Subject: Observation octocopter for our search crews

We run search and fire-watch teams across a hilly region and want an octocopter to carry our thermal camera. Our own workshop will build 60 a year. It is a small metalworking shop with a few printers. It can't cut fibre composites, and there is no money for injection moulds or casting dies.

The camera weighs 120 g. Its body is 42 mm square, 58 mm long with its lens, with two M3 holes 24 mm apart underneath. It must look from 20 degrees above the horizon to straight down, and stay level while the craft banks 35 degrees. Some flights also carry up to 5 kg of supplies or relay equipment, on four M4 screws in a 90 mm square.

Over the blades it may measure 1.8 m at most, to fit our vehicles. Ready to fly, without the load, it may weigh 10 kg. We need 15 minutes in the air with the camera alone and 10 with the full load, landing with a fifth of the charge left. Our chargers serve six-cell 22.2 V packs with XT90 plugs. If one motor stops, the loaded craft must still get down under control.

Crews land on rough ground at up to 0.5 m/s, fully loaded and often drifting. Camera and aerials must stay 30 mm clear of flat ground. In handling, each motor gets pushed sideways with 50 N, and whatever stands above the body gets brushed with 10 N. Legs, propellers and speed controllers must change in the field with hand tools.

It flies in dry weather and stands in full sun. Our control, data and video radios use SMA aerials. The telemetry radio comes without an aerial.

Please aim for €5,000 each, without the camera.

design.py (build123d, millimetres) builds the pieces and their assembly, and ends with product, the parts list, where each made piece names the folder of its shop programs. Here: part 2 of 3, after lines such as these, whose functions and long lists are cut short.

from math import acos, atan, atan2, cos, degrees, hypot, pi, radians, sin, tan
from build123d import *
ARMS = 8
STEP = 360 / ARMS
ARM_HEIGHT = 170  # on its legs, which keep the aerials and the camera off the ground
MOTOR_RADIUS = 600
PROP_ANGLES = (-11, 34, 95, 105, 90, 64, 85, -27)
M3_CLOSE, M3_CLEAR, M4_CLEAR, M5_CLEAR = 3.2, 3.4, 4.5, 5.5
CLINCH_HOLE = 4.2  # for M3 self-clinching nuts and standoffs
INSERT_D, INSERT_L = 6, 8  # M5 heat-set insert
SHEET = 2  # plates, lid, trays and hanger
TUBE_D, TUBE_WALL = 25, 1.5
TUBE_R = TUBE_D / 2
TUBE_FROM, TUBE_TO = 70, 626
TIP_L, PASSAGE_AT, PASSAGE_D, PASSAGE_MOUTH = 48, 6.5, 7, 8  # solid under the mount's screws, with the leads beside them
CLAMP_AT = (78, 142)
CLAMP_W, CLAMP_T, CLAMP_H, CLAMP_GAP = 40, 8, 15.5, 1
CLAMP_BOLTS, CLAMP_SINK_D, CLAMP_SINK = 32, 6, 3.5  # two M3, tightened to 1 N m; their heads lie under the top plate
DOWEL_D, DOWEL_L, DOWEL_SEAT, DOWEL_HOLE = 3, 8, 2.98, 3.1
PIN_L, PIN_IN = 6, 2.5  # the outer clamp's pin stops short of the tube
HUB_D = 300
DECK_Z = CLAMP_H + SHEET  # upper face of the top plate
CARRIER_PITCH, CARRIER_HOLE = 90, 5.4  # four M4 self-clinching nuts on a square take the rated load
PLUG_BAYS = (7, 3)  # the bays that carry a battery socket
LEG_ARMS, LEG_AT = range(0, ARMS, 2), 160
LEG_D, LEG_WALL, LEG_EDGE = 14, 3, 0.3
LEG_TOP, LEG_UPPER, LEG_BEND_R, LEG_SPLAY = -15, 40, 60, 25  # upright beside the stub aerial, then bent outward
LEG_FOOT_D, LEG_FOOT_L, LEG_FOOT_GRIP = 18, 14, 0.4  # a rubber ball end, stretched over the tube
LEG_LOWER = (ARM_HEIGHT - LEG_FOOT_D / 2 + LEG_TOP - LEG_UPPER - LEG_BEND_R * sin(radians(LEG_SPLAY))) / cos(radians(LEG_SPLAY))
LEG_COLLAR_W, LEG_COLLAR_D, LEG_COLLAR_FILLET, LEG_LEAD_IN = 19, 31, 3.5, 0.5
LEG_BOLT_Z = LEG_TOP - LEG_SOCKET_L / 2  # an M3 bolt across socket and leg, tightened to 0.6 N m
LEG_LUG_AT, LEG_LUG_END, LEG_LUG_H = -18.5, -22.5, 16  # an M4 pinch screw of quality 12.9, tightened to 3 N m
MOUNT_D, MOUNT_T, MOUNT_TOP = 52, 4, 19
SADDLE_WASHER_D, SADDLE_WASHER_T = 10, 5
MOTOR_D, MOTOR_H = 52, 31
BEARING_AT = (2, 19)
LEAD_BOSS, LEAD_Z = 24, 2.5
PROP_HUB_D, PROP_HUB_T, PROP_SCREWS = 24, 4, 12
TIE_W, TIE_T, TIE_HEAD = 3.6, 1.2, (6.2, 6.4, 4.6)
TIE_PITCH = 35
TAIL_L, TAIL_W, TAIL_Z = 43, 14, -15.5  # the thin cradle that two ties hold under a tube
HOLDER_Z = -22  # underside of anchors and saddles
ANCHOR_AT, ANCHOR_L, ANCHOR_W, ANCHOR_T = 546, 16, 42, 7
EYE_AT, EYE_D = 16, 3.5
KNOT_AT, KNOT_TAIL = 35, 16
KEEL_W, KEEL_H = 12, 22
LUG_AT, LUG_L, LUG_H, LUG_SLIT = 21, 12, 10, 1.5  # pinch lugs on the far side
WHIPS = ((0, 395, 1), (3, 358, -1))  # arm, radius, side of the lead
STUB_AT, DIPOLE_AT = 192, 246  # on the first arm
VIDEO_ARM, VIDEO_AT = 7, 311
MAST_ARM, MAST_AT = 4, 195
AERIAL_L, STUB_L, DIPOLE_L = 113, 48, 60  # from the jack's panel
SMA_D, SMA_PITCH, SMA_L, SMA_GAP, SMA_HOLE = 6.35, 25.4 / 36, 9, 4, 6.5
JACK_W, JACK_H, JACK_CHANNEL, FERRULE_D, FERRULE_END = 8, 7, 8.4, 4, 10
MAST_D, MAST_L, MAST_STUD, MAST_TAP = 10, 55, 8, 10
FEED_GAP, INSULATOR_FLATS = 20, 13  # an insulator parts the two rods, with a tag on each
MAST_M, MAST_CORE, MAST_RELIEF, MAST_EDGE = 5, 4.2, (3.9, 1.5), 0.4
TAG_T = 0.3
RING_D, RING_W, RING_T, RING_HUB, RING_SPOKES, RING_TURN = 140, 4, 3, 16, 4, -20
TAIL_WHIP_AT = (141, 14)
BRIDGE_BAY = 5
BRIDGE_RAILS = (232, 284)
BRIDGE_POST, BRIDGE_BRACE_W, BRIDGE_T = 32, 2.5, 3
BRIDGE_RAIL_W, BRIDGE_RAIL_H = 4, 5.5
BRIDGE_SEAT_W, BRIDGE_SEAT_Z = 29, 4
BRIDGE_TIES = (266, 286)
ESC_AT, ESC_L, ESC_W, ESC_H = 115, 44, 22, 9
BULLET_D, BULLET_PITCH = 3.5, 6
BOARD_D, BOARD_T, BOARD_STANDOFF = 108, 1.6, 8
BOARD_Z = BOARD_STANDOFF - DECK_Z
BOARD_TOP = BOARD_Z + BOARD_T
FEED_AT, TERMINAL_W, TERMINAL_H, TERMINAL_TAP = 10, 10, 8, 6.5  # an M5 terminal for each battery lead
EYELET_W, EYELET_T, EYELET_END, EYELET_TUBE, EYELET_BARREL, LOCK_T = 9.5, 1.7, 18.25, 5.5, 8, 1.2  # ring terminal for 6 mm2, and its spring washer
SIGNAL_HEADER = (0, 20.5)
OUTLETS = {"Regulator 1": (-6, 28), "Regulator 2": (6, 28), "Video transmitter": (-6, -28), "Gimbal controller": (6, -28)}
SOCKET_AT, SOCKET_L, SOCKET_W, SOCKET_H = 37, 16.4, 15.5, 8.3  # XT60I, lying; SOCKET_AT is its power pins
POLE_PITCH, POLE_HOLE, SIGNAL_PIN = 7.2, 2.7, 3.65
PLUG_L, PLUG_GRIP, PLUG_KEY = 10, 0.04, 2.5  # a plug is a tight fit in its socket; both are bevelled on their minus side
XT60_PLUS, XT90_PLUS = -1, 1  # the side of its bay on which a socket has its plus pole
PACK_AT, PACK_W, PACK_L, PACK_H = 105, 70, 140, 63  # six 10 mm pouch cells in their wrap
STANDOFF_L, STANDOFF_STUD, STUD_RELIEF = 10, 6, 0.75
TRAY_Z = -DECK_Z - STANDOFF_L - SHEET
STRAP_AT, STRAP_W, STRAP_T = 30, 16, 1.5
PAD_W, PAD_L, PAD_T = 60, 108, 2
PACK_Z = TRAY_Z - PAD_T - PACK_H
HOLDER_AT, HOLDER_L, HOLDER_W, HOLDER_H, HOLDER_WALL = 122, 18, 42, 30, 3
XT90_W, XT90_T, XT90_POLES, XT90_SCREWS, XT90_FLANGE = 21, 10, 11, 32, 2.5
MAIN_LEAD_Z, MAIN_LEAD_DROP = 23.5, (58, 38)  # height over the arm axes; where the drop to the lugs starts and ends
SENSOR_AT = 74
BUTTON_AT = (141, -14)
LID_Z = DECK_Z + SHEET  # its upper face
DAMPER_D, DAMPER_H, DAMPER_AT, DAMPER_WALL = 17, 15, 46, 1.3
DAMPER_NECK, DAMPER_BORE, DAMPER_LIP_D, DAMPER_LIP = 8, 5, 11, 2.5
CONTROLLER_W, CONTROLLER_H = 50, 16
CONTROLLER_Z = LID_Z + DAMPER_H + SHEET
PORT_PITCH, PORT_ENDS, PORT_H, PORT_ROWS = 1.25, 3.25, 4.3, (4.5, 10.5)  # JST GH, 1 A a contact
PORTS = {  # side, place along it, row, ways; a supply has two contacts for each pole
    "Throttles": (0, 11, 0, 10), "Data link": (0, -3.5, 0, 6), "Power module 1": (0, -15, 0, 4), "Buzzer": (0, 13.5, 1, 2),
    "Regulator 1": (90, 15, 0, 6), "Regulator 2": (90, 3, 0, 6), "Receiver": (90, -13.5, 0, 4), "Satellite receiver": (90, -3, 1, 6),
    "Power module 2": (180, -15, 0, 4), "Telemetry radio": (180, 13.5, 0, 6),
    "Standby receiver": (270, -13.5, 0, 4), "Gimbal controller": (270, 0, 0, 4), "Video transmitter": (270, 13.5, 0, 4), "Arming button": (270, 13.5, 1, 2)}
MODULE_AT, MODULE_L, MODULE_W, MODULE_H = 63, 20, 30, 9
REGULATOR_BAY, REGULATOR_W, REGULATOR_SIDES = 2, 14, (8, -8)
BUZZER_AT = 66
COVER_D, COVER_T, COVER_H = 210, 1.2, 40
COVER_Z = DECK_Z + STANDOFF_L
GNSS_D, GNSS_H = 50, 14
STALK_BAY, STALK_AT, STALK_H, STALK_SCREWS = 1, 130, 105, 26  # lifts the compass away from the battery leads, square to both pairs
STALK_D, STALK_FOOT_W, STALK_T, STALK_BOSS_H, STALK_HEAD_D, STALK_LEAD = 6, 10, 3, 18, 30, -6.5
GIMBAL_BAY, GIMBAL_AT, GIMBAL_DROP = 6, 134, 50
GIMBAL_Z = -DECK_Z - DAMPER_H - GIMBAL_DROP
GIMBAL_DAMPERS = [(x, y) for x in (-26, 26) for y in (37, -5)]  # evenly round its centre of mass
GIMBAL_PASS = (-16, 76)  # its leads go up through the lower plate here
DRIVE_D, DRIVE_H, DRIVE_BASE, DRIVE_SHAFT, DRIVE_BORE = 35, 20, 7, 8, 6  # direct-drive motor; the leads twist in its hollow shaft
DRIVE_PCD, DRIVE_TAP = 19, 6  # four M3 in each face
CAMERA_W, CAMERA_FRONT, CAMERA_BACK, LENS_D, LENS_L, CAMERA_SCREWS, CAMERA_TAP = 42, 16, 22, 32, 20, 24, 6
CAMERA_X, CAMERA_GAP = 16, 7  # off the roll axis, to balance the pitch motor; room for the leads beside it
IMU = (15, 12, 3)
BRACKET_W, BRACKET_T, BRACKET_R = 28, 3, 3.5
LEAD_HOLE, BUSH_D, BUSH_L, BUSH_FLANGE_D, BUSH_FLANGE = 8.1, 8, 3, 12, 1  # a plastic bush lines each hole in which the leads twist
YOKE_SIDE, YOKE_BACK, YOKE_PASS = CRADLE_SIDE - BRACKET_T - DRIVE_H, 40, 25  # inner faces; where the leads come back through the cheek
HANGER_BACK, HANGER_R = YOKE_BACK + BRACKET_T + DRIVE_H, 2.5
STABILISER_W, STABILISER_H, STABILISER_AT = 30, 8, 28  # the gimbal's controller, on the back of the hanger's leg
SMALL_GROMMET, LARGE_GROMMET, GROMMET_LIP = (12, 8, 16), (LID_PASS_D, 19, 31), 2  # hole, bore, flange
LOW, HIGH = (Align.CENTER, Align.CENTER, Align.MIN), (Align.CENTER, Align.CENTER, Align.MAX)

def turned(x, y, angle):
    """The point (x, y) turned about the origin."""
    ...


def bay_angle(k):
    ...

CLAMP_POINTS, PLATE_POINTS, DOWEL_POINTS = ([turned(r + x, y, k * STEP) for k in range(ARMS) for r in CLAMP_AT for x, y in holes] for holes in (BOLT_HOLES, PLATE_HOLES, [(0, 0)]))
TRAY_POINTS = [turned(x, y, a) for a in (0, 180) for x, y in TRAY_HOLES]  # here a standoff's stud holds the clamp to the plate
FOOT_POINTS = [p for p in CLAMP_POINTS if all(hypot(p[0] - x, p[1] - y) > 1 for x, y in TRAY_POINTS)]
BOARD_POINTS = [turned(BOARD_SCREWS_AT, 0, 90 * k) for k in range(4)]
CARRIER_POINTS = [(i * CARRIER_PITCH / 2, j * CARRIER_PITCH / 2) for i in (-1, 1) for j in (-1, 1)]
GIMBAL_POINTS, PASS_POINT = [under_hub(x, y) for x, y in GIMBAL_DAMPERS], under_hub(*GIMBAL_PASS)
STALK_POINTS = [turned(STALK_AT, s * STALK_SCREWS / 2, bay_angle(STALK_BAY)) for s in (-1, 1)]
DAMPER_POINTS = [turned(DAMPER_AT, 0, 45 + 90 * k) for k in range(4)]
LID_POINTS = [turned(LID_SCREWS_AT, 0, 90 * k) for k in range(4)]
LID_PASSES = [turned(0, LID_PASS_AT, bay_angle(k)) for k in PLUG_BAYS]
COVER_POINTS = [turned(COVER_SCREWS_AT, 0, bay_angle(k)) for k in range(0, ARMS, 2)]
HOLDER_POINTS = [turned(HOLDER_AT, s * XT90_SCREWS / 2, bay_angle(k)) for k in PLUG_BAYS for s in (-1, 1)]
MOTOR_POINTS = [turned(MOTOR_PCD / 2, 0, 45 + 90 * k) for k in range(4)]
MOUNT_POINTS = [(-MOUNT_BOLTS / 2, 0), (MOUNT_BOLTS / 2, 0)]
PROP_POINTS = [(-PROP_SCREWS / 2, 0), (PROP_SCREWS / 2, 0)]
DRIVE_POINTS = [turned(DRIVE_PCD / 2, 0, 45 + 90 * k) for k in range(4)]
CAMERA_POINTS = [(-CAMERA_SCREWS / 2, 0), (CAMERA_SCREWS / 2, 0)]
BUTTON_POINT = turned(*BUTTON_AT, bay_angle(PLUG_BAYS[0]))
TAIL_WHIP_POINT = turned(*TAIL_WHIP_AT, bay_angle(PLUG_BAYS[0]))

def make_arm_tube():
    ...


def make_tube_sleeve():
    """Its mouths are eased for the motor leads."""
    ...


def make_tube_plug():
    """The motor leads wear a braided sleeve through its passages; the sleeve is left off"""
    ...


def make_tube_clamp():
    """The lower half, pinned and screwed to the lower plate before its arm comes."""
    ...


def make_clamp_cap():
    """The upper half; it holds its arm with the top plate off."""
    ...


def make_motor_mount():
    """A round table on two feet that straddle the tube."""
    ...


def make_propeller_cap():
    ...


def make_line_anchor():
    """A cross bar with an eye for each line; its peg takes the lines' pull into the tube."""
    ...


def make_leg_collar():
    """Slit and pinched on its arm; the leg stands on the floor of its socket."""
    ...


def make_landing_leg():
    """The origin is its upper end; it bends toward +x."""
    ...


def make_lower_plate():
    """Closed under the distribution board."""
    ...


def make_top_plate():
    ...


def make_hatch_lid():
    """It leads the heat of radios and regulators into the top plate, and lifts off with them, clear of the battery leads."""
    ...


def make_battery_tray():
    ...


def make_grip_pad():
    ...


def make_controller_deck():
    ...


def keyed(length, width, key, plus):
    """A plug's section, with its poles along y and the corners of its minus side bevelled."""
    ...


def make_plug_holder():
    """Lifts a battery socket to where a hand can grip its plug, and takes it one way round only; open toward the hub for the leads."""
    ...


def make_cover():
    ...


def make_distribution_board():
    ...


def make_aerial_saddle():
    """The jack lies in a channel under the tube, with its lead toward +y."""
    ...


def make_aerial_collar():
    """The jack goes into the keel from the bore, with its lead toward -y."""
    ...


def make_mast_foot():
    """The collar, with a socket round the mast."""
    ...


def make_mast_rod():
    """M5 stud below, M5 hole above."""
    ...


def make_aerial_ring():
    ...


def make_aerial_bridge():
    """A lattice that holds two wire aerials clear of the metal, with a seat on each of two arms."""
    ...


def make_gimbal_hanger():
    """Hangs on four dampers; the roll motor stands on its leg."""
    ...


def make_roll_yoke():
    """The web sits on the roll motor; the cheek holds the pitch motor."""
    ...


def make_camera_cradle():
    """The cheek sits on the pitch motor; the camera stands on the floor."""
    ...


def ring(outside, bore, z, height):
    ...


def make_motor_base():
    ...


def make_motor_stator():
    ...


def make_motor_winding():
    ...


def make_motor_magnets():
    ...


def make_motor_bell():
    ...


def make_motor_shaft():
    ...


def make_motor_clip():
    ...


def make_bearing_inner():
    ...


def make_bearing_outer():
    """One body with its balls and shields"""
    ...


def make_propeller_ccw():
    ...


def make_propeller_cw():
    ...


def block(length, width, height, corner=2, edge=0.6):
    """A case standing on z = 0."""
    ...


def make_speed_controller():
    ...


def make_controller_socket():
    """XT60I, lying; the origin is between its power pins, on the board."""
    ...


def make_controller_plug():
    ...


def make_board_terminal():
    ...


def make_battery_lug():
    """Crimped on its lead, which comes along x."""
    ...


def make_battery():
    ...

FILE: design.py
def make_battery_strap():
    height = TRAY_Z + SHEET - PACK_Z
    with BuildPart() as strap:
        with BuildSketch(Plane.XZ):
            with Locations((0, height / 2)):
                RectangleRounded(PACK_W + 2 * STRAP_T, height + 2 * STRAP_T, STRAP_T + 0.5)
                Rectangle(PACK_W, height, mode=Mode.SUBTRACT)
        extrude(amount=STRAP_W / 2, both=True)
        with Locations((0, 0, -STRAP_T)):
            Box(PACK_W - 20, STRAP_W, STRAP_T, align=HIGH)  # the lap of hook on loop
    return strap.part


def make_battery_socket():
    """XT90 for a panel, its flange on z = 0."""
    with BuildPart() as socket:
        with BuildSketch():
            RectangleRounded(HOLDER_L - 2, HOLDER_W, 4)
            with GridLocations(0, XT90_SCREWS, 1, 2):
                Circle(3.2 / 2, mode=Mode.SUBTRACT)
        extrude(amount=XT90_FLANGE)
        with BuildSketch(Plane.XY.offset(-4)):
            add(keyed(XT90_T, XT90_W, PLUG_KEY, XT90_PLUS))
        extrude(amount=18)
        with BuildSketch(Plane.XY.offset(14)):
            add(keyed(XT90_T - 2, XT90_W - 3, PLUG_KEY - 0.5, XT90_PLUS))
        extrude(amount=-10, mode=Mode.SUBTRACT)
        with Locations((0, 0, -4)):
            with GridLocations(0, XT90_POLES, 1, 2):
                Cylinder(3, 2, align=HIGH)  # solder cups
    return socket.part


def make_battery_plug():
    with BuildPart() as plug:
        with BuildSketch(Plane.XY.offset(14)):
            add(keyed(XT90_T, XT90_W, PLUG_KEY, XT90_PLUS))
        extrude(amount=16)
        chamfer(plug.edges().group_by(Axis.Z)[-1], 0.6)
        with BuildSketch(Plane.XY.offset(14)):
            add(keyed(XT90_T - 2 + PLUG_GRIP, XT90_W - 3 + PLUG_GRIP, PLUG_KEY - 0.5, XT90_PLUS))
        extrude(amount=-10)
    return plug.part


def make_power_module():
    """A Hall sensor; the positive lead passes through it along x."""
    with BuildPart() as module:
        with Locations((0, 2)):
            add(block(14, 16, 14, 1))
        with Locations((0, 0, MAIN_LEAD_Z - DECK_Z)):
            Cylinder(3.5, 20, rotation=(0, 90, 0), mode=Mode.SUBTRACT)
    return module.part


def make_flight_controller():
    with BuildPart() as controller:
        add(block(CONTROLLER_W, CONTROLLER_W, CONTROLLER_H, 4, 1.5))
        for side, along, row, ways in PORTS.values():
            with Locations(Rot(0, 0, side) * Pos(CONTROLLER_W / 2, along, PORT_ROWS[row])):
                Box(2, PORT_PITCH * ways + PORT_ENDS, PORT_H, mode=Mode.SUBTRACT)  # keyed, latching sockets
    return controller.part


def ribbed_case(width, grooves):
    with BuildPart() as case:
        add(block(MODULE_L, width, MODULE_H))
        with Locations((0, 0, MODULE_H)):
            with GridLocations(0, 4, 1, grooves):
                Box(MODULE_L - 6, 1.5, 1.6, mode=Mode.SUBTRACT)
    return case.part


def make_radio():
    return ribbed_case(MODULE_W, 6)


def make_regulator():
    return ribbed_case(REGULATOR_W, 2)


def make_buzzer():
    with BuildPart() as buzzer:
        Cylinder(6, 9, align=LOW)
        with Locations((0, 0, 9)):
            Hole(1, 2)
    return buzzer.part


def make_satellite_receiver():
    with BuildPart() as puck:
        Cylinder(GNSS_D / 2, GNSS_H, align=LOW)
        fillet(puck.edges().group_by(Axis.Z)[-1], 7)
    return puck.part


def make_compass_stalk():
    with BuildPart() as stalk:
        with BuildSketch():
            SlotCenterToCenter(STALK_SCREWS, STALK_FOOT_W, rotation=90)
            with GridLocations(0, STALK_SCREWS, 1, 2):
                Circle(M3_CLOSE / 2, mode=Mode.SUBTRACT)
        extrude(amount=STALK_T)
        Cylinder(STALK_FOOT_W / 2 - 0.5, STALK_BOSS_H, align=LOW)
        Cylinder(STALK_D / 2, STALK_H, align=LOW)
        with BuildSketch(Plane.XY.offset(STALK_H)):
            Circle(STALK_HEAD_D / 2)
            with Locations((STALK_LEAD, 0)):
                Circle(2.5, mode=Mode.SUBTRACT)
        extrude(amount=-STALK_T)
    return stalk.part


def make_arming_button():
    with BuildPart() as button:
        with Locations((0, 0, -SHEET)):
            Box(6, 0.6, 19 - SHEET, align=HIGH)  # terminals
            Cylinder(9.5 / 2, 12, align=HIGH)
            Cylinder(7 / 2, 6, align=LOW)  # M7 x 0.75
        Cylinder(2, 9, align=LOW)
    return button.part


def make_aerial_jack():
    """The outer face of its panel is z = 0; the coaxial lead is crimped in the ferrule, toward -y."""
    with BuildPart() as jack:
        with Locations((0, 0, -SHEET)):
            Cylinder(SMA_D / 2, SHEET + SMA_L, align=LOW)
            chamfer(jack.edges().group_by(Axis.Z)[-1], 0.4)
            Box(JACK_W, JACK_W, JACK_H, align=HIGH)
        with Locations((0, 0, -SHEET - JACK_H / 2)):
            Cylinder(FERRULE_D / 2, FERRULE_END, rotation=(90, 0, 0), align=LOW)
        with Locations((0, 0, SMA_L)):
            Hole(4.6 / 2, 1.9)
    return jack.part


def aerial(outline):
    """A rod aerial along z with an SMA plug; the outline is radius and height over its jack's panel."""
    with BuildPart() as rod:
        with BuildSketch(Plane.XZ):
            Polygon((0, SMA_L), (SMA_D / 2, SMA_L), (SMA_D / 2, SMA_GAP), (outline[0][0], SMA_GAP), *outline, (0, outline[-1][1]), align=None)
        revolve(axis=Axis.Z)
    return rod.part


def make_receiver_aerial():
    return aerial([(4, 55), (2.5, 90), (2, AERIAL_L - 1), (1.2, AERIAL_L)])


def make_video_aerial():
    return aerial([(4.5, 65), (3, 75), (2.5, AERIAL_L - 1), (1.5, AERIAL_L)])


def make_dipole_aerial():
    return aerial([(4, 10), (5, 25), (5.5, DIPOLE_L - 3), (4.5, DIPOLE_L - 1), (2.5, DIPOLE_L)])


def make_stub_aerial():
    return aerial([(6.5, STUB_L - 3), (5.5, STUB_L - 1), (3, STUB_L)])


def make_mast_insulator():
    """Its stud and its tapped insert are moulded in, and don't touch."""
    with BuildPart() as insulator:
        with BuildSketch():
            RegularPolygon(INSULATOR_FLATS / 2, 6, major_radius=False, rotation=30)
        extrude(amount=FEED_GAP)
        Cylinder(MAST_M / 2, MAST_STUD, align=HIGH)
        chamfer(insulator.edges().group_by(Axis.Z)[0], 0.6)
        with Locations((0, 0, FEED_GAP)):
            Hole(MAST_M / 2, MAST_TAP - 1)
    return insulator.part


def make_tail_whip():
    """A wire whip, bowed outward at its top."""
    with BuildPart() as whip:
        with BuildLine(Plane.XZ):
            Line((0, 10), (0, 76))
            TangentArc((0, 76), (12, 106), tangent=(0, 1))
            TangentArc((12, 106), (25, 150), tangent=(20, 21))
        with BuildSketch(Plane.XY.offset(10)):
            Circle(2)
        sweep()
        add(aerial([(4, 10), (2.5, 14)]))
    return whip.part


def make_gimbal_stator():
    """From its mounting face; its windings and two ball bearings are left out"""
    with BuildPart() as stator:
        Cylinder(DRIVE_D / 2, DRIVE_BASE, align=LOW)
        chamfer(stator.edges().group_by(Axis.Z)[0], 0.5)
        Cylinder(DRIVE_D / 2 - 3.5, DRIVE_H - DRIVE_BASE, align=LOW)
        Hole(DRIVE_SHAFT / 2 + 0.02)
        with Locations(*DRIVE_POINTS):
            Cylinder(3 / 2, DRIVE_TAP, align=LOW, mode=Mode.SUBTRACT)
    return stator.part


def make_gimbal_rotor():
    with BuildPart() as rotor:
        with Locations((0, 0, DRIVE_H)):
            Cylinder(DRIVE_D / 2, DRIVE_H - DRIVE_BASE - 0.5, align=HIGH)
            chamfer(rotor.edges().group_by(Axis.Z)[-1], 0.5)
        Cylinder(DRIVE_D / 2 - 3, DRIVE_H - DRIVE_BASE + 0.05, align=LOW, mode=Mode.SUBTRACT)
        with Locations((0, 0, DRIVE_H)):
            Cylinder(DRIVE_SHAFT / 2, DRIVE_H - 1.5, align=HIGH)
            Hole(DRIVE_BORE / 2)
            with Locations(*DRIVE_POINTS):
                Hole(3 / 2, DRIVE_TAP)
    return rotor.part


def make_camera():
    """Looks along -y."""
    with BuildPart() as camera:
        with BuildSketch(Plane.XZ.offset(-CAMERA_BACK)):
            RectangleRounded(CAMERA_W, CAMERA_W, 4)
        extrude(amount=CAMERA_BACK + CAMERA_FRONT)
        chamfer(camera.edges().group_by(Axis.Y)[0] + camera.edges().group_by(Axis.Y)[-1], 1)
        with BuildSketch(Plane.XZ.offset(CAMERA_FRONT)):
            Circle(LENS_D / 2)
        extrude(amount=LENS_L)
        with BuildSketch(Plane.XZ.offset(CAMERA_FRONT + LENS_L)):
            Circle(LENS_D / 2 - 2)
        extrude(amount=-3, taper=30, mode=Mode.SUBTRACT)
        with Locations((0, 0, -CAMERA_W / 2)):
            with Locations(*CAMERA_POINTS):
                Cylinder(3 / 2, CAMERA_TAP, align=LOW, mode=Mode.SUBTRACT)
    return camera.part


# ---------------------------------------------------------------- bought: fasteners

def screw(d, length, head, height, key, button=False):
    with BuildPart() as body:
        Cylinder(d / 2, length, align=HIGH)
        chamfer(body.edges().group_by(Axis.Z)[0], 0.12 * d)
        with BuildSketch(Plane.XZ):
            with BuildLine():
                rim, crown = ((head / 2, 0.15 * height), (0.28 * head, height)) if button else ((head / 2, 0.9 * height), (0.45 * head, height))
                Polyline(crown, (0, height), (0, 0), (head / 2, 0), rim)
                RadiusArc(crown, rim, 0.5 * head) if button else Line(rim, crown)
            make_face()
        revolve(axis=Axis.Z)
        with BuildSketch(Plane.XY.offset(height)):
            RegularPolygon(key / 2, 6, major_radius=False)
        extrude(amount=-0.55 * height, mode=Mode.SUBTRACT)
    return body.part


def make_cap_screw(d, length):
    """ISO 4762"""
    return screw(d, length, *{3: (5.5, 3, 2.5), 4: (7, 4, 3), 5: (8.5, 5, 4)}[d])


def make_button_screw(d, length):
    """ISO 7380"""
    return screw(d, length, *{3: (5.7, 1.65, 2), 5: (9.5, 2.75, 3)}[d], button=True)


def hexagon(d, flats, height):
    with BuildPart() as body:
        with BuildSketch():
            RegularPolygon(flats / 2, 6, major_radius=False)
            Circle(d / 2, mode=Mode.SUBTRACT)
        extrude(amount=height)
    return body.part


def make_standoff(stud=0):
    """Tapped through, or with a stud below and a blind hole above."""
    with BuildPart() as standoff:
        Cylinder(0.59 * 5.5, STANDOFF_L, align=LOW)
        chamfer(standoff.edges().filter_by(GeomType.CIRCLE), 0.08 * 5.5)  # turned ends, which cut the hexagon's corners
        with BuildSketch():
            RegularPolygon(5.5 / 2, 6, major_radius=False, rotation=30)
        extrude(amount=STANDOFF_L, mode=Mode.INTERSECT)
        with Locations((0, 0, STANDOFF_L)):
            Hole(3 / 2, stud or STANDOFF_L)
        if stud:
            Cylinder(3 / 2, stud, align=HIGH)
            chamfer(standoff.edges().group_by(Axis.Z)[0], 0.3)
            add(ring(4, 2.35, -STUD_RELIEF, STUD_RELIEF), mode=Mode.SUBTRACT)
    return standoff.part


def make_locknut():
    """ISO 10511 M3"""
    with BuildPart() as nut:
        add(hexagon(3, 5.5, 2.4))
        add(ring(5.2, 3, 2.4, 1.6))
    return nut.part


def make_clinch_nut(d, hole, outside, height):
    with BuildPart() as nut:
        add(ring(outside, d, 0, height))
        add(ring(hole, d, -0.9, 0.9))
    return nut.part


def make_lock_washer():
    """DIN 127 B for M5, pressed flat"""
    with BuildPart() as washer:
        add(ring(9.2, 5.6, 0, LOCK_T))
        with Locations(Location((9.2 / 2, 0, LOCK_T / 2), (30, 0, 0))):
            Box(9.2 / 2, 0.3, 4 * LOCK_T, mode=Mode.SUBTRACT)
    return washer.part


def make_dowel(length):
    with BuildPart() as dowel:
        Cylinder(DOWEL_D / 2, length, align=LOW)
        chamfer(dowel.edges().filter_by(GeomType.CIRCLE), 0.3)
    return dowel.part


def make_saddle_washer():
    """Lies under a tube whose axis is x."""
    with BuildPart() as washer:
        add(ring(SADDLE_WASHER_D, 4.3, -TUBE_R - SADDLE_WASHER_T, SADDLE_WASHER_T + 2))
        Cylinder(TUBE_R, TUBE_D, rotation=(0, 90, 0), mode=Mode.SUBTRACT)
    return washer.part


def make_damper():
    """A hollow ball between two sheets, with a lip that is pulled through each."""
    with BuildPart() as damper:
        with Locations((0, 0, DAMPER_H / 2)):
            Sphere(DAMPER_D / 2)
            Cylinder(DAMPER_D, DAMPER_H, mode=Mode.INTERSECT)
            Cylinder(DAMPER_NECK / 2, DAMPER_H + 2 * SHEET)
        for end in (Pos(0, 0, DAMPER_H), Rot(180, 0, 0)):
            with Locations(end):
                Cylinder(DAMPER_LIP_D / 2 + 0.5, 1.5, align=HIGH)
                with Locations((0, 0, SHEET)):
                    Cone(DAMPER_LIP_D / 2, DAMPER_NECK / 2, DAMPER_LIP, align=LOW)
        with Locations((0, 0, DAMPER_H / 2)):
            Sphere(DAMPER_D / 2 - DAMPER_WALL, mode=Mode.SUBTRACT)
            Hole(DAMPER_BORE / 2)
    return damper.part


def make_landing_foot():
    """The leg's end bears at z = 0, on a moulded-in steel washer that is left out"""
    with BuildPart() as foot:
        Sphere(LEG_FOOT_D / 2)
        Cylinder(LEG_FOOT_D / 2, LEG_FOOT_L, align=LOW)
        with Locations((0, 0, LEG_FOOT_L)):
            CounterSinkHole((LEG_D - LEG_FOOT_GRIP) / 2, LEG_D / 2 + LEG_LEAD_IN, LEG_FOOT_L, 90)
    return foot.part


def make_grommet(hole, bore, flange):
    """Sits in a sheet whose upper face is z = 0."""
    with BuildPart() as grommet:
        with Locations((0, 0, GROMMET_LIP / 2), (0, 0, -SHEET - GROMMET_LIP / 2)):
            Cylinder(flange / 2, GROMMET_LIP)
        fillet(grommet.edges().filter_by(GeomType.CIRCLE), 0.4 * GROMMET_LIP)
        Cylinder(hole / 2, SHEET, align=HIGH)
        Hole(bore / 2)
    return grommet.part


def make_lead_bush():
    """Sits in a sheet whose upper face is z = 0."""
    with BuildPart() as bush:
        Cylinder(BUSH_FLANGE_D / 2, BUSH_FLANGE, align=LOW)
        Cylinder(BUSH_D / 2, BUSH_L, align=HIGH)
        Hole(DRIVE_BORE / 2)
        chamfer(bush.edges().group_by(Axis.Z)[-1].sort_by(SortBy.RADIUS)[0], 0.5)
    return bush.part


def make_solder_tag():
    with BuildPart() as tag:
        with BuildSketch():
            Circle(8.5 / 2)
            SlotCenterPoint((7.5, 0), (13, 0), 4)
            Circle(5.3 / 2, mode=Mode.SUBTRACT)
            with Locations((13, 0)):
                Circle(1.7 / 2, mode=Mode.SUBTRACT)
        extrude(amount=TAG_T)
    return tag.part


def tie(inside, head):
    """A cable tie drawn tight round an outline in the y-z plane, with its head at a place on it."""
    with BuildPart() as band:
        with BuildSketch(Plane.YZ):
            add(offset(inside, TIE_T))
            add(inside, mode=Mode.SUBTRACT)
        extrude(amount=TIE_W / 2, both=True)
        with Locations(head):
            add(block(*TIE_HEAD, 1.2, 0.4))
    return band.part


def round_tube(corners):
    """The outline round the tube and the corners (y, z) of what lies under it, given for y > 0 from the tube downward."""
    y, z = corners[0]
    touch = turned(TUBE_R, 0, degrees(atan2(z, y) + acos(TUBE_R / hypot(y, z))))
    half = [touch, *corners]
    with BuildSketch() as outline:
        with BuildLine():
            Polyline(*half, *[(-y, z) for y, z in reversed(half)])
            ThreePointArc((-touch[0], touch[1]), (0, TUBE_R), touch)
        make_face()
    return outline.sketch


def make_cradle_tie():
    return tie(round_tube([(TAIL_W / 2, TAIL_Z)]), Pos(0, 0, TAIL_Z - 0.2) * Rot(180, 0, 0))


def make_bridge_tie():
    corners = [(BRIDGE_SEAT_W / 2, -BRIDGE_SEAT_Z), (BRIDGE_SEAT_W / 2, -TUBE_R - BRIDGE_T)]
    return tie(round_tube(corners), Pos(0, 0, TUBE_R + 0.2))


def make_controller_tie():
    with BuildSketch() as outline:
        with Locations((0, (ESC_H - SHEET) / 2)):
            Rectangle(ESC_W, ESC_H + SHEET)
    return tie(outline.sketch, Pos(0, 0, ESC_H + 0.2))


# ---------------------------------------------------------------- places

HUB = Pos(0, 0, ARM_HEIGHT)
FLIP = Rot(180, 0, 0)
ARM = [HUB * Rot(0, 0, k * STEP) for k in range(ARMS)]
BAY = [HUB * Rot(0, 0, bay_angle(k)) for k in range(ARMS)]
SIDE = [HUB, HUB * Rot(0, 0, 180)]  # right and left battery
MOTOR = [arm * Pos(MOTOR_RADIUS, 0, MOUNT_TOP) for arm in ARM]
ROTOR = [motor * Rot(0, 0, PROP_ANGLES[k] - k * STEP) for k, motor in enumerate(MOTOR)]
BOARD = BAY[PLUG_BAYS[0]]
SOCKET = [bay * Pos(SOCKET_AT, 0, BOARD_TOP) for bay in BAY]
HOLDER = [BAY[k] * Pos(HOLDER_AT, 0, DECK_Z) for k in PLUG_BAYS]
SENSOR = [BAY[k] * Pos(SENSOR_AT, XT90_PLUS * XT90_POLES / 2, DECK_Z) for k in PLUG_BAYS]
TERMINAL = [BAY[k] * Pos(FEED_AT, s * XT90_PLUS * FEED_AT, BOARD_TOP) for k in PLUG_BAYS for s in (1, -1)]
MODULE_BAYS = {"Data link": 0, "Receiver": 1, "Telemetry radio": 4, "Standby receiver": BRIDGE_BAY, "Video transmitter": GIMBAL_BAY}
MODULE = {name: BAY[k] * Pos(MODULE_AT, 0, LID_Z) for name, k in MODULE_BAYS.items()}
REGULATOR = [BAY[REGULATOR_BAY] * Pos(MODULE_AT, y, LID_Z) for y in REGULATOR_SIDES]
STALK = BAY[STALK_BAY] * Pos(STALK_AT, 0, DECK_Z)
ANCHOR = [arm * Pos(ANCHOR_AT, 0, 0) for arm in ARM]
LEG = [ARM[k] * Pos(LEG_AT, 0, 0) for k in LEG_ARMS]
LEG_END = [leg * Pos(LEG_BEND_R, 0, LEG_TOP - LEG_UPPER) * Rot(0, -LEG_SPLAY, 0) * Pos(-LEG_BEND_R, 0, -LEG_LOWER) for leg in LEG]
SADDLE_ARMS = [*WHIPS, (0, DIPOLE_AT, -1), (0, STUB_AT, 1)]
SADDLE = [ARM[k] * Pos(x, 0, 0) * Rot(0, 0, 90 - 90 * side) for k, x, side in SADDLE_ARMS]
HANGING = [saddle * Pos(0, 0, HOLDER_Z) * FLIP for saddle in SADDLE]
COLLAR = [ARM[MAST_ARM] * Pos(MAST_AT, 0, 0) * Rot(0, 0, 180), ARM[VIDEO_ARM] * Pos(VIDEO_AT, 0, 0) * Rot(0, 180, 0)]
KEEL = [collar * Pos(0, 0, KEEL_H) for collar in COLLAR]
JACK = [*HANGING, KEEL[1], BOARD * Pos(*TAIL_WHIP_AT, DECK_Z) * Rot(0, 0, 225)]
TAG_Z = (MAST_L, MAST_L + TAG_T + FEED_GAP)
MAST_TOP = TAG_Z[1] + TAG_T + MAST_L
ALONG_X = Rot(0, 90, 0)  # z onto +x
GIMBAL = BAY[GIMBAL_BAY] * Pos(GIMBAL_AT, 0, GIMBAL_Z) * Rot(0, 0, 90)
DRIVE = [GIMBAL * Pos(0, HANGER_BACK, 0) * Rot(90, 0, 0), GIMBAL * Pos(YOKE_SIDE, 0, 0) * ALONG_X]  # roll, pitch
BUSH = [DRIVE[0] * Pos(0, 0, -SHEET) * FLIP, DRIVE[0] * Pos(0, 0, DRIVE_H + BRACKET_T),  # in the hanger, the yoke's web, its cheek (two) and the cradle
        *(DRIVE[1] * Pos(0, y, -BRACKET_T) * FLIP for y in (0, YOKE_PASS)), DRIVE[1] * Pos(0, 0, DRIVE_H + BRACKET_T)]
CAMERA = GIMBAL * Pos(CAMERA_X, 0, 0)
STABILISER = GIMBAL * Pos(0, HANGER_BACK + SHEET, STABILISER_AT) * Rot(-90, 0, 0)


def at(place, x=0, y=0, z=0):
    return list((place * Pos(x, y, z)).position)


def way(place, x, y, z):
    return [round(b - a, 6) for a, b in zip(at(place), at(place, x, y, z))]


def over(points, z, turn=Rot(0, 0, 0), place=HUB):
    return [place * Pos(x, y, z) * turn for x, y in points]


def copies(name, numbers):
    return [f"{name}-{n + 1}" for n in (range(numbers) if isinstance(numbers, int) else numbers)]


def of_arm(name, k, each=1):
    return copies(name, range(k * each, (k + 1) * each))


# ---------------------------------------------------------------- cables

def cable(d, finish, corners, bodies=None):
    """A cable along a line of corners, each rounded to a little over three diameters."""
    points = [Vector(c) for c in corners]
    bodies = bodies or ["frame"] * len(points)
    ways = [(b - a).normalized() for a, b in zip(points, points[1:])]
    through = [(bodies[0], points[0], ways[0])]
    for body, corner, before, after in zip(bodies[1:], points[1:], ways, ways[1:]):
        reach = max(3.25 * d * tan(radians(before.get_angle(after)) / 2), 1.5 * d)
        through += [(body, corner - before * reach, before), (body, corner + after * reach, after)]
    through.append((bodies[-1], points[-1], ways[-1]))
    through = [t for t, last in zip(through, [None, *through]) if not last or (t[1] - last[1]).length > 0.8]
    return {"d": d, "finish": finish, "through": [[body, [round(v, 2) for v in p], [round(v, 4) for v in w]] for body, p, w in through]}


def pair(corners, plus):
    """A red and a black lead side by side; at their start, plus points from between them to the red one."""
    points, side = [Vector(c) for c in corners], Vector(plus) * 0.8
    ways = [(b - a).normalized() for a, b in zip(points, points[1:])]
    shifts = [side]
    for before, after in zip(ways, ways[1:]):
        shifts.append(side - before * side.dot(before + after) / before.dot(before + after))
        side = shifts[-1] - after * shifts[-1].dot(after)
    return [cable(1.5, colour, [p + shift * s for p, shift in zip(points, [*shifts, side])]) for colour, s in (("red rubber", 1), ("black rubber", -1))]

def motor_leads(k):
    """Back over the controller, over the board's parts into the tube's root, through the plug's passages, and out of its end in a loop."""
    arm, bay, end, low = ARM[k], BAY[k], ESC_AT + ESC_L / 2, ESC_H / 2 - CLAMP_H
    for i, passage in enumerate(((-PASSAGE_AT, 1.6), (-PASSAGE_AT, -1.6), (PASSAGE_AT, 0))):
        side, z, loop, top = BULLET_PITCH * (i - 1), 10 - 3.5 * i, TUBE_TO + 14 + 3.3 * i, MOUNT_TOP + LEAD_Z
        yield cable(3, "black rubber", [at(bay, end, side, low), at(bay, end + 10, side, low), at(bay, end + 10, side, 10), at(bay, 56, 0, z), at(arm, 50, -4, z),
                                        at(arm, TUBE_FROM, -2, z - 4.5), at(arm, ANCHOR_AT, *passage), at(arm, loop, *passage), at(arm, loop, 3.5 * (i - 1), top),
                                        at(arm, MOTOR_RADIUS + LEAD_BOSS, 3.5 * (i - 1), top)])


def controller_leads(k):
    """Soldered to the plug on the bench. Controller and plug slide in from the rim together, and out again once the tie is cut."""
    bay, plug_z, plus = BAY[k], BOARD_TOP + SOCKET_H / 2, XT60_PLUS * POLE_PITCH / 2
    far, near = ESC_AT - ESC_L / 2, SOCKET_AT + SOCKET_L + PLUG_L
    for d, colour, side, rise in ((3.5, "red rubber", plus, 0), (3.5, "black rubber", -plus, 0), (1.5, "white plastic", 0, 2)):
        ends = ((far, ESC_H - CLAMP_H - 4.5 + rise), (near, plug_z + rise))
        yield {"d": d, "finish": colour, "through": [["frame", at(bay, x, side, z), way(bay, -1, 0, 0)] for x, z in ends]}


def battery_leads(n):
    """From the pack, up round the hub's rim in a loop to its plug; and from the socket, plus through the power module, to the lugs. Both sides are alike but for the loop's height."""
    bay, side, cups, loop = BAY[PLUG_BAYS[n]], SIDE[n], DECK_Z + HOLDER_H - 6, (112, 98)[n]
    lug = BOARD_TOP + TERMINAL_H + EYELET_TUBE / 2
    for s, colour in ((XT90_PLUS, "red rubber"), (-XT90_PLUS, "black rubber")):
        pole, entry = s * XT90_POLES / 2, (PACK_AT + 24.5 + 3.5 * s, PACK_Z + PACK_H / 2)
        x, y = turned(HOLDER_AT, pole, bay_angle(PLUG_BAYS[0]))
        yield cable(5.5, colour, [at(side, entry[0], -PACK_L / 2, entry[1]), at(side, entry[0], -PACK_L / 2 - 21, entry[1]), at(side, x + 29, y - 30, loop),
                                  at(side, x, y, loop), at(side, x, y, DECK_Z + HOLDER_H + 30)])
        yield cable(5.5, colour, [at(bay, HOLDER_AT, pole, cups), at(bay, HOLDER_AT, pole, MAIN_LEAD_Z), at(bay, MAIN_LEAD_DROP[0], pole, MAIN_LEAD_Z),
                                  at(bay, MAIN_LEAD_DROP[1], s * FEED_AT, lug), at(bay, FEED_AT + EYELET_END, s * FEED_AT, lug)])


def to_radio(k, y, name, port, lane=88):
    """In over the top plate along arm k, and round under the cover to a radio's outer face."""
    bay, z = MODULE_BAYS[name], DECK_Z + 5.5
    halves = (2 * bay + 1 - 2 * k + ARMS) % (2 * ARMS) - ARMS
    between = [at(ARM[k] * Rot(0, 0, i * STEP / 2), lane, 0, z) for i in range(0, halves, 1 if halves > 0 else -1)][1:]
    return [at(ARM[k], lane, y, z), *between, at(BAY[bay], lane, port, z), at(BAY[bay], MODULE_AT + MODULE_L / 2, port, z)]


def from_jack(n, run):
    """Straight out of a jack's ferrule."""
    return [at(JACK[n], 0, -y, -SHEET - JACK_H / 2) for y in (FERRULE_END, FERRULE_END + run)]


def along_arm(k, x, side):
    """From beside a jack up onto its arm, and along it to the hub."""
    return [at(ARM[k], *p) for p in ((x - 40, 13.4 * side, 6.7), (HUB_D / 2 + 26, 13.4 * side, 6.7), (HUB_D / 2 + 10, 9 * side, DECK_Z + 5.5))]


def to_controller(name, z=None, reach=36):
    """Into a socket of the flight controller; from the height z, up round the deck's edge."""
    side, along, row, ways = PORTS[name]
    face, port = HUB * Rot(0, 0, side), CONTROLLER_Z + PORT_ROWS[row]
    return [at(face, reach, along, height) for height in (z, port) if height] + [at(face, CONTROLLER_W / 2 - 1, along, port)]


def from_outlet(name, z, corners):
    """Up from one of the board's fused outlets; its plus pole lies toward -x."""
    return pair([at(BOARD, *OUTLETS[name], BOARD_TOP), at(BOARD, *OUTLETS[name], z), *corners], way(BOARD, -1, 0, 0))


def signal_leads():
    black, face, low, high = "black plastic", -MODULE_L / 2, 3.5, 7
    for name, place in MODULE.items():
        yield cable(2, black, [at(place, face, 9 * (name == "Video transmitter"), low), *to_controller(name, LID_Z + low)])
    yield from from_outlet("Video transmitter", LID_Z + high, [at(MODULE["Video transmitter"], x, -1, high) for x in (face - 7, face)])
    for n, place in enumerate(REGULATOR, 1):
        yield from from_outlet(f"Regulator {n}", LID_Z + high, [at(place, x, -4, low - 0.5) for x in (face - 7, face)])
        yield cable(2, black, [at(place, face, 4, high), *to_controller(f"Regulator {n}", LID_Z + high)])
    for n, place in enumerate(SENSOR, 1):
        yield cable(1.5, black, [at(place, -7, 6.5, 12), *to_controller(f"Power module {n}", DECK_Z + 12)])
    yield cable(2, black, [at(BOARD, *SIGNAL_HEADER, BOARD_TOP), at(BOARD, *SIGNAL_HEADER, LID_Z + low), *to_controller("Throttles", LID_Z + low)])
    yield cable(1.5, black, [at(ARM[1], BUZZER_AT - 3.5, 0, z) for z in (LID_Z + 9, CONTROLLER_Z + PORT_ROWS[1])] + to_controller("Buzzer"))
    yield cable(1.5, black, [at(BOARD, *BUTTON_AT, DECK_Z - 19), at(BOARD, *BUTTON_AT, -9), at(ARM[7], 118, 19, -9), at(ARM[7], 118, 19, DECK_Z + 3), at(ARM[7], 82, 3, DECK_Z + 3),
                             at(ARM[7], 60, 0, CONTROLLER_Z + PORT_ROWS[1]), *to_controller("Arming button")])
    yield cable(2, black, [at(STALK, STALK_LEAD, 0, STALK_H), at(STALK, STALK_LEAD, 0, 1.5), at(ARM[2], 100, -3, DECK_Z + 1.5), at(ARM[2], 84, -3, DECK_Z + 1.5),
                           *to_controller("Satellite receiver", reach=62)])


def aerial_leads():
    black, z, arm, bay = "black plastic", DECK_Z + 5.5, ARM[0], BAY[BRIDGE_BAY]
    for n, ((k, x, side), port) in enumerate(zip(WHIPS, (-6, 6))):
        yield cable(2, black, from_jack(n, 7) + along_arm(k, x, side) + to_radio(k, 9 * side, "Receiver", port, 92.5))
    yield cable(3, black, from_jack(2, 10) + [at(arm, *p) for p in ((DIPOLE_AT + 8, -19, 14), (DIPOLE_AT - 26, -8, 38), (HUB_D / 2 + 30, -4, 42), (HUB_D / 2 - 10, -4, z))]
                + to_radio(0, -4, "Data link", 0, 86))
    yield cable(2, black, from_jack(3, 10) + [at(arm, STUB_AT, 20, z + 4), at(arm, HUB_D / 2, 2, z)] + to_radio(0, 2, "Data link", 9, 89.5))
    video = ((VIDEO_AT - 40, -13.4, -6.7), (HUB_D / 2 + 18, -14, -6.7), (HUB_D / 2 + 16, -14, 37), (HUB_D / 2, -14, 37), (HUB_D / 2 - 2, -12, z))  # its spare length stands over the hub's rim
    yield cable(2, black, from_jack(4, 7) + [at(ARM[VIDEO_ARM], *p) for p in video] + to_radio(VIDEO_ARM, -6, "Video transmitter", 0))
    yield cable(2, black, from_jack(5, 7) + [at(arm, 112, -13, z)] + to_radio(0, -11, "Data link", -9, 82))
    # The mast is a dipole: the core goes to the upper tag, and a tail of the braid to the lower.
    mast, (braid, core) = ARM[MAST_ARM], (KEEL_H + tag + TAG_T / 2 for tag in TAG_Z)
    yield cable(2, black, [at(mast, *p) for p in ((MAST_AT + 14, 0, core), (MAST_AT + 22, 0, core), (MAST_AT + 22, 0, braid - 4), (MAST_AT + 29, -4, 48), (MAST_AT + 10, -15, z + 2), (HUB_D / 2, 0, z))]
                + to_radio(MAST_ARM, 0, "Telemetry radio", 0))
    yield cable(1, "tinned", [at(mast, MAST_AT + x, 0, braid) for x in (14, 22)])
    rail, rail_z = BRIDGE_RAILS[0] - BRIDGE_RAIL_W / 2 - 0.75, TUBE_R + BRIDGE_T / 2  # their tips are taped along the near rail; the tape is left off
    for corners in (((rail, 78, rail_z), (rail, 52, rail_z), (196, 36, 16), (178, 8, 18), (HUB_D / 2 + 4, -2, z), (MODULE_AT + MODULE_L / 2, 4, z)),
                    ((rail, -58, rail_z), (rail, -32, rail_z), (200, -18, 16), (HUB_D / 2 + 8, -9, z), (MODULE_AT + MODULE_L / 2, -4, z))):
        yield cable(1.5, black, [at(bay, *p) for p in corners])


def gimbal_leads():
    """What goes to the camera passes through both motors' shafts; from the hanger, four leads go up through the grommet."""
    black, (x, y), plate, under_lid = "black plastic", GIMBAL_PASS, -DECK_Z - 6 - GIMBAL_Z, 14.7
    back, lane, side = HANGER_BACK + SHEET, YOKE_BACK - 5.5, CAMERA_X - CAMERA_W / 2
    foot, top = STABILISER_AT - STABILISER_W / 2, STABILISER_AT + STABILISER_W / 2
    outside = YOKE_SIDE - BRACKET_T - 6
    round_yoke = lambda z: [(outside, 0, z), (outside, YOKE_PASS - 1.5, z), (0, lane, z)]
    placed = lambda points: [at(GIMBAL, *p) for p in points]
    roll = [(DRIVE_D / 2, HANGER_BACK - 3.5, 0), (26, HANGER_BACK - 3.5, 0), (26, back + 4, 6), (26, back + 4, STABILISER_AT), (STABILISER_W / 2, back + 4, STABILISER_AT)]
    yield cable(1.5, black, placed(roll))
    pitch = [(YOKE_SIDE + 3.5, DRIVE_D / 2, 1.6), (YOKE_SIDE + 3.5, YOKE_PASS + 1.5, 1.6), (0, lane, 1.6), (0, back + 4.5, 1.6), (0, back + 4.5, foot)]
    yield cable(1.5, black, placed(pitch), ["yoke"] * 3 + ["frame"] * 2)
    level = (CAMERA_W + IMU[2]) / 2
    sensor = [(CAMERA_X - IMU[0] / 2, 0, level), (side - 2, 0, level), (side - 2, 0, 0), *round_yoke(0), (0, back + 6.2, 0), (0, back + 6.2, foot)]
    yield cable(1.5, black, placed(sensor), ["camera"] * 3 + ["yoke"] * 3 + ["frame"] * 2)
    video = [(side, 0, -1.6), *round_yoke(-1.6), (0, y - 1, -1.6), (x - 2.3, y - 1, 8), (x - 2.3, y - 1, under_lid - GIMBAL_Z)]
    onward = [at(BOARD, 0, -27, under_lid - 2), at(BOARD, 0, -27, LID_Z + 3.5), at(MODULE["Video transmitter"], -MODULE_L / 2, -9, 3.5)]
    yield cable(1.5, black, placed(video) + onward, ["camera"] + ["yoke"] * 3 + ["frame"] * 6)
    command = [(-6, back + 4, top), (x + 2.3, y - 1, plate), (x + 2.3, y - 1, under_lid - GIMBAL_Z)]
    yield cable(1.5, black, placed(command) + [at(BOARD, 4, -20, under_lid), at(BOARD, 4, -20, LID_Z + 11), *to_controller("Gimbal controller", LID_Z + 11)])
    supply = [(x, y + 1.8, under_lid - 2.2 - GIMBAL_Z), (x, y + 1.8, plate), (-12, back + 6, top)]
    yield from from_outlet("Gimbal controller", under_lid - 2.2, placed(supply))


def keeper_cords():
    """A slack loop through each side's two dampers catches the gimbal if they pull out."""
    top, bottom = DAMPER_LIP + 1 - CLAMP_H - GIMBAL_Z, GIMBAL_DROP - SHEET - DAMPER_LIP - 1
    for (x, back), (x, front) in (GIMBAL_DAMPERS[:2], GIMBAL_DAMPERS[2:]):
        knot = (back + front) / 2
        yield cable(1, "dark grey plastic", [at(GIMBAL, x, y, z) for y, z in ((knot + 1, bottom), (back, bottom), (back, top), (front, top), (front, bottom), (knot - 1, bottom))])


def bracing_line(k):
    """Aramid cord, hitched through an eye of each of two anchors; the hitches are left off"""
    a, b, eye = ANCHOR[k], ANCHOR[(k + 1) % ARMS], HOLDER_Z + ANCHOR_T
    ends = [Vector(at(anchor, 0, s * (EYE_AT + 0.5), HOLDER_Z - 2.5)) for anchor, s in ((a, 1), (b, -1))]
    yield cable(1.2, "dark grey plastic", [at(a, 0, EYE_AT + 0.5, eye), *ends, at(b, 0, -EYE_AT - 0.5, eye)])
    if k == ARMS - 1:  # the ring is drawn tight here, and the knot's tail hangs down
        knot = ends[0] + (ends[1] - ends[0]).normalized() * KNOT_AT
        yield cable(1.2, "dark grey plastic", [knot, knot + Vector(-4, 0, -KNOT_TAIL)])


if __name__ == "__main__":
    tube, sleeve, clamp, mount, cap, anchor = make_arm_tube(), make_tube_sleeve(), make_tube_clamp(), make_motor_mount(), make_propeller_cap(), make_line_anchor()
    base, stator, winding, magnets, bell = make_motor_base(), make_motor_stator(), make_motor_winding(), make_motor_magnets(), make_motor_bell()
    shaft, clip, inner, outer = make_motor_shaft(), make_motor_clip(), make_bearing_inner(), make_bearing_outer()
    ccw, cw, esc, socket, plug = make_propeller_ccw(), make_propeller_cw(), make_speed_controller(), make_controller_socket(), make_controller_plug()
    tray, pad, battery, strap, holder = make_battery_tray(), make_grip_pad(), make_battery(), make_battery_strap(), make_plug_holder()
    battery_socket, battery_plug, sensor, radio, damper = make_battery_socket(), make_battery_plug(), make_power_module(), make_radio(), make_damper()
    saddle, tip, rod, whip = make_aerial_saddle(), make_tube_plug(), make_mast_rod(), make_receiver_aerial()
    cradle_tie, bridge_tie, esc_tie = make_cradle_tie(), make_bridge_tie(), make_controller_tie()
    clamp_cap, regulator, terminal, lug, lock_washer = make_clamp_cap(), make_regulator(), make_board_terminal(), make_battery_lug(), make_lock_washer()
    jack, jack_nut, tag, drive_stator, drive_rotor = make_aerial_jack(), hexagon(SMA_D, 8, 2), make_solder_tag(), make_gimbal_stator(), make_gimbal_rotor()
    locknut, dowel, pin, washer, grommet, bush = make_locknut(), make_dowel(DOWEL_L), make_dowel(PIN_L), make_saddle_washer(), make_grommet(*LARGE_GROMMET), make_lead_bush()
    clinch, carrier_nut = make_clinch_nut(3, CLINCH_HOLE, 6.3, 1.5), make_clinch_nut(4, CARRIER_HOLE, 7.9, 2)
    standoff, tray_standoff, board_standoff = make_standoff(), make_standoff(STANDOFF_STUD), ring(CLINCH_HOLE, 3, 0, BOARD_STANDOFF)
    m3x8, m3x16, m3x20, m3x40, m4x35, m5x8 = (make_cap_screw(*size) for size in ((3, 8), (3, 16), (3, 20), (3, 40), (4, 35), (5, 8)))
    b3x6, b3x8, b3x10, b5x10 = (make_button_screw(*size) for size in ((3, 6), (3, 8), (3, 10), (5, 10)))
    leg_collar, leg, foot, m3x25, m4x16 = make_leg_collar(), make_landing_leg(), make_landing_foot(), make_cap_screw(3, 25), make_cap_screw(4, 16)
    tie_places = (Pos(-TIE_PITCH / 2, 0, 0), Pos(TIE_PITCH / 2, 0, 0))
    flange_z = DECK_Z + HOLDER_H + XT90_FLANGE

    assembly = Compound(children=[
        HUB * Pos(0, 0, -DECK_Z) * make_lower_plate(),  # Lower plate-1
        HUB * Pos(0, 0, CLAMP_H) * make_top_plate(),  # Top plate-1
        *[place * carrier_nut for place in over(CARRIER_POINTS, -CLAMP_H)],  # Carrier nut
        *[arm * Pos(x, 0, 0) * FLIP * clamp for arm in ARM for x in CLAMP_AT],  # Tube clamp
        *[arm * Pos(CLAMP_AT[0], 0, -DECK_Z) * dowel for arm in ARM],  # Dowel
        *[arm * Pos(CLAMP_AT[1], 0, PIN_IN - PIN_L - CLAMP_H) * pin for arm in ARM],  # Clamp pin
        *[place * b3x8 for place in over(FOOT_POINTS, -DECK_Z, FLIP)],  # Clamp screw
        *[arm * Pos(x, 0, 0) * clamp_cap for arm in ARM for x in CLAMP_AT],  # Clamp cap
        *[place * m3x20 for place in over(CLAMP_POINTS, CLAMP_H - CLAMP_SINK)],  # Clamp bolt
        *[place * b3x8 for place in over(PLATE_POINTS, DECK_Z)],  # Plate screw
        *[arm * tube for arm in ARM],  # Arm tube
        *[arm * Pos(TUBE_FROM, 0, 0) * Rot(0, -90, 0) * sleeve for arm in ARM],  # Tube sleeve
        *[arm * Pos(TUBE_TO, 0, 0) * ALONG_X * tip for arm in ARM],  # Tube plug
        *[place * leg_collar for place in LEG],  # Leg collar
        *[place * Pos(0, LEG_LUG_AT, LEG_LUG_H / 2) * m4x16 for place in LEG],  # Collar screw
        *[place * Pos(0, 0, LEG_TOP) * leg for place in LEG],  # Landing leg
        *[place * Pos(0, LEG_COLLAR_W / 2, LEG_BOLT_Z) * Rot(-90, 0, 0) * m3x25 for place in LEG],  # Leg bolt
        *[place * Pos(0, -LEG_COLLAR_W / 2, LEG_BOLT_Z) * Rot(90, 0, 0) * locknut for place in LEG],  # Leg nut
        *[place * foot for place in LEG_END],  # Landing foot
        *[place * anchor for place in ANCHOR],  # Line anchor
        *[place * end * cradle_tie for place in ANCHOR for end in tie_places],  # Anchor tie
        *[arm * Pos(MOTOR_RADIUS, 0, 0) * mount for arm in ARM],  # Motor mount
        *[arm * Pos(MOTOR_RADIUS + x, y, 0) * washer for arm in ARM for x, y in MOUNT_POINTS],  # Saddle washer
        *[place * m4x35 for motor in MOTOR for place in over(MOUNT_POINTS, -MOUNT_TOP - TUBE_R - SADDLE_WASHER_T, FLIP, motor)],  # Mount screw
        *[place * m3x8 for motor in MOTOR for place in over(MOTOR_POINTS, -MOUNT_T, FLIP, motor)],  # Motor screw
        *[motor * base for motor in MOTOR],  # Motor base
        *[motor * stator for motor in MOTOR],  # Motor stator
        *[motor * winding for motor in MOTOR],  # Motor winding
        *[motor * Pos(0, 0, z) * outer for motor in MOTOR for z in BEARING_AT],  # Motor bearing outer ring
        *[rotor * Pos(0, 0, z) * inner for rotor in ROTOR for z in BEARING_AT],  # Motor bearing inner ring
        *[rotor * shaft for rotor in ROTOR],  # Motor shaft
        *[rotor * clip for rotor in ROTOR],  # Motor clip
        *[rotor * bell for rotor in ROTOR],  # Motor bell
        *[rotor * magnets for rotor in ROTOR],  # Motor magnets
        *[rotor * Pos(0, 0, MOTOR_H) * ccw for rotor in ROTOR[0::2]],  # Propeller CCW
        *[rotor * Pos(0, 0, MOTOR_H) * cw for rotor in ROTOR[1::2]],  # Propeller CW
        *[rotor * Pos(0, 0, MOTOR_H + PROP_HUB_T) * cap for rotor in ROTOR],  # Propeller cap
        *[place * b3x10 for rotor in ROTOR for place in over(PROP_POINTS, MOTOR_H + PROP_HUB_T + SHEET, place=rotor)],  # Propeller screw
        BOARD * Pos(0, 0, BOARD_Z) * make_distribution_board(),  # Distribution board-1
        *[place * clinch for place in over(LID_POINTS, CLAMP_H, FLIP)],  # Clinch nut
        *[place * board_standoff for place in over(BOARD_POINTS, -DECK_Z)],  # Board standoff
        *[place * b3x6 for place in over(BOARD_POINTS, BOARD_TOP)],  # Board screw
        *[place * terminal for place in TERMINAL],  # Board terminal
        *[place * Pos(0, 0, TERMINAL_H) * lug for place in TERMINAL],  # Battery lug
        *[place * Pos(0, 0, TERMINAL_H + EYELET_T) * lock_washer for place in TERMINAL],  # Lock washer
        *[place * Pos(0, 0, TERMINAL_H + EYELET_T + LOCK_T) * m5x8 for place in TERMINAL],  # Terminal screw
        *[place * socket for place in SOCKET],  # Controller socket
        *[place * plug for place in SOCKET],  # Controller plug
        *[bay * Pos(ESC_AT, 0, -CLAMP_H) * esc for bay in BAY],  # Speed controller
        *[bay * Pos(ESC_AT, 0, -CLAMP_H) * esc_tie for bay in BAY],  # Controller tie
        *[place * tray_standoff for place in over(TRAY_POINTS, -DECK_Z, FLIP)],  # Tray standoff
        *[side * Pos(0, 0, TRAY_Z) * tray for side in SIDE],  # Battery tray
        *[place * b3x6 for place in over(TRAY_POINTS, TRAY_Z, FLIP)],  # Tray screw
        *[side * Pos(0, 0, TRAY_Z - PAD_T) * pad for side in SIDE],  # Grip pad
        *[side * Pos(PACK_AT, 0, PACK_Z) * battery for side in SIDE],  # Battery
        *[side * Pos(PACK_AT, y, PACK_Z) * strap for side in SIDE for y in (-STRAP_AT, STRAP_AT)],  # Battery strap
        *[place * holder for place in HOLDER],  # Plug holder
        *[place * Pos(0, 0, HOLDER_H) * battery_socket for place in HOLDER],  # Battery socket
        *[place * Pos(0, 0, HOLDER_H) * battery_plug for place in HOLDER],  # Battery plug
        *[place * m3x40 for place in over(HOLDER_POINTS, flange_z)],  # Holder bolt
        *[place * locknut for place in over(HOLDER_POINTS, CLAMP_H, FLIP)],  # Holder nut
        *[place * sensor for place in SENSOR],  # Power module
        HUB * Pos(0, 0, DECK_Z) * make_hatch_lid(),  # Hatch lid-1
        *[place * b3x6 for place in over(LID_POINTS, LID_Z)],  # Lid screw
        *[place * grommet for place in over(LID_PASSES, LID_Z)],  # Lid grommet
        *[place * damper for place in over(DAMPER_POINTS, LID_Z)],  # Deck damper
        HUB * Pos(0, 0, CONTROLLER_Z - SHEET) * make_controller_deck(),  # Controller deck-1
        HUB * Pos(0, 0, CONTROLLER_Z) * make_flight_controller(),  # Flight controller-1
        MODULE["Data link"] * radio,  # Data link-1
        MODULE["Receiver"] * radio,  # Receiver-1
        *[place * regulator for place in REGULATOR],  # Regulator
        MODULE["Telemetry radio"] * radio,  # Telemetry radio-1
        MODULE["Standby receiver"] * radio,  # Standby receiver-1
        MODULE["Video transmitter"] * radio,  # Video transmitter-1
        ARM[1] * Pos(BUZZER_AT, 0, LID_Z) * make_buzzer(),  # Buzzer-1
        HUB * Pos(*BUTTON_POINT, DECK_Z) * make_arming_button(),  # Arming button-1
        HUB * Pos(*BUTTON_POINT, DECK_Z) * hexagon(7, 9, 2),  # Button nut-1
        *[place * standoff for place in over(COVER_POINTS, DECK_Z)],  # Cover standoff
        *[place * b3x6 for place in over(COVER_POINTS, CLAMP_H, FLIP) + over(COVER_POINTS, COVER_Z + COVER_T)],  # Cover screw
        HUB * Pos(0, 0, COVER_Z) * make_cover(),  # Cover-1
        STALK * make_compass_stalk(),  # Compass stalk-1
        *[place * b3x10 for place in over(STALK_POINTS, DECK_Z + STALK_T)],  # Stalk screw
        *[place * locknut for place in over(STALK_POINTS, CLAMP_H, FLIP)],  # Stalk nut
        STALK * Pos(0, 0, STALK_H) * make_satellite_receiver(),  # Satellite receiver-1
        *[place * saddle for place in SADDLE],  # Aerial saddle
        *[place * end * cradle_tie for place in SADDLE for end in tie_places],  # Saddle tie
        COLLAR[0] * make_mast_foot(),  # Mast foot-1
        COLLAR[1] * make_aerial_collar(),  # Aerial collar-1
        *[place * Pos(0, LUG_AT, LUG_H / 2) * m3x16 for place in COLLAR],  # Pinch screw
        *[place * Pos(0, LUG_AT, -LUG_H / 2) * FLIP * locknut for place in COLLAR],  # Pinch nut
        *[place * jack for place in JACK],  # Aerial jack
        *[place * jack_nut for place in JACK],  # Jack nut
        *[place * whip for place in HANGING[:2]],  # Receiver aerial
        HANGING[2] * make_dipole_aerial(),  # Dipole aerial-1
        HANGING[3] * make_stub_aerial(),  # Stub aerial-1
        KEEL[1] * make_video_aerial(),  # Video aerial-1
        HUB * Pos(*TAIL_WHIP_POINT, DECK_Z) * make_tail_whip(),  # Tail whip-1
        KEEL[0] * ring(INSERT_D, MAST_M, -INSERT_L, INSERT_L),  # Aerial insert-1
        *[KEEL[0] * Pos(0, 0, z) * rod for z in (0, MAST_TOP - MAST_L)],  # Mast rod
        *[KEEL[0] * Pos(0, 0, z) * Rot(0, 0, 180) * tag for z in TAG_Z],  # Solder tag
        KEEL[0] * Pos(0, 0, TAG_Z[1] - FEED_GAP) * make_mast_insulator(),  # Mast insulator-1
        KEEL[0] * Pos(0, 0, MAST_TOP) * Rot(0, 0, RING_TURN) * make_aerial_ring(),  # Aerial ring-1
        KEEL[0] * Pos(0, 0, MAST_TOP + RING_T) * b5x10,  # Ring screw-1
        BAY[BRIDGE_BAY] * make_aerial_bridge(),  # Aerial bridge-1
        *[ARM[k] * Pos(x, 0, 0) * FLIP * bridge_tie for k in (BRIDGE_BAY, BRIDGE_BAY + 1) for x in BRIDGE_TIES],  # Bridge tie
        *[place * damper for place in over(GIMBAL_POINTS, GIMBAL_Z + GIMBAL_DROP)],  # Gimbal damper
        HUB * Pos(*PASS_POINT, -CLAMP_H) * make_grommet(*SMALL_GROMMET),  # Grommet-1
        GIMBAL * make_gimbal_hanger(),  # Gimbal hanger-1
        STABILISER * block(STABILISER_W, STABILISER_W, STABILISER_H),  # Gimbal controller-1
        *[place * drive_stator for place in DRIVE],  # Gimbal stator
        *[place * drive_rotor for place in DRIVE],  # Gimbal rotor
        *[place * b3x6 for place in over(DRIVE_POINTS, -SHEET, FLIP, DRIVE[0])],  # Hanger screw
        GIMBAL * make_roll_yoke(),  # Roll yoke-1
        *[place * b3x8 for place in over(DRIVE_POINTS, DRIVE_H + BRACKET_T, place=DRIVE[0]) + over(DRIVE_POINTS, -BRACKET_T, FLIP, DRIVE[1])],  # Yoke screw

        GIMBAL * make_camera_cradle(),  # Camera cradle-1
        *[place * b3x8 for place in over(DRIVE_POINTS, DRIVE_H + BRACKET_T, place=DRIVE[1])],  # Cradle screw
        *[place * bush for place in BUSH],  # Lead bush
        CAMERA * make_camera(),  # Camera-1
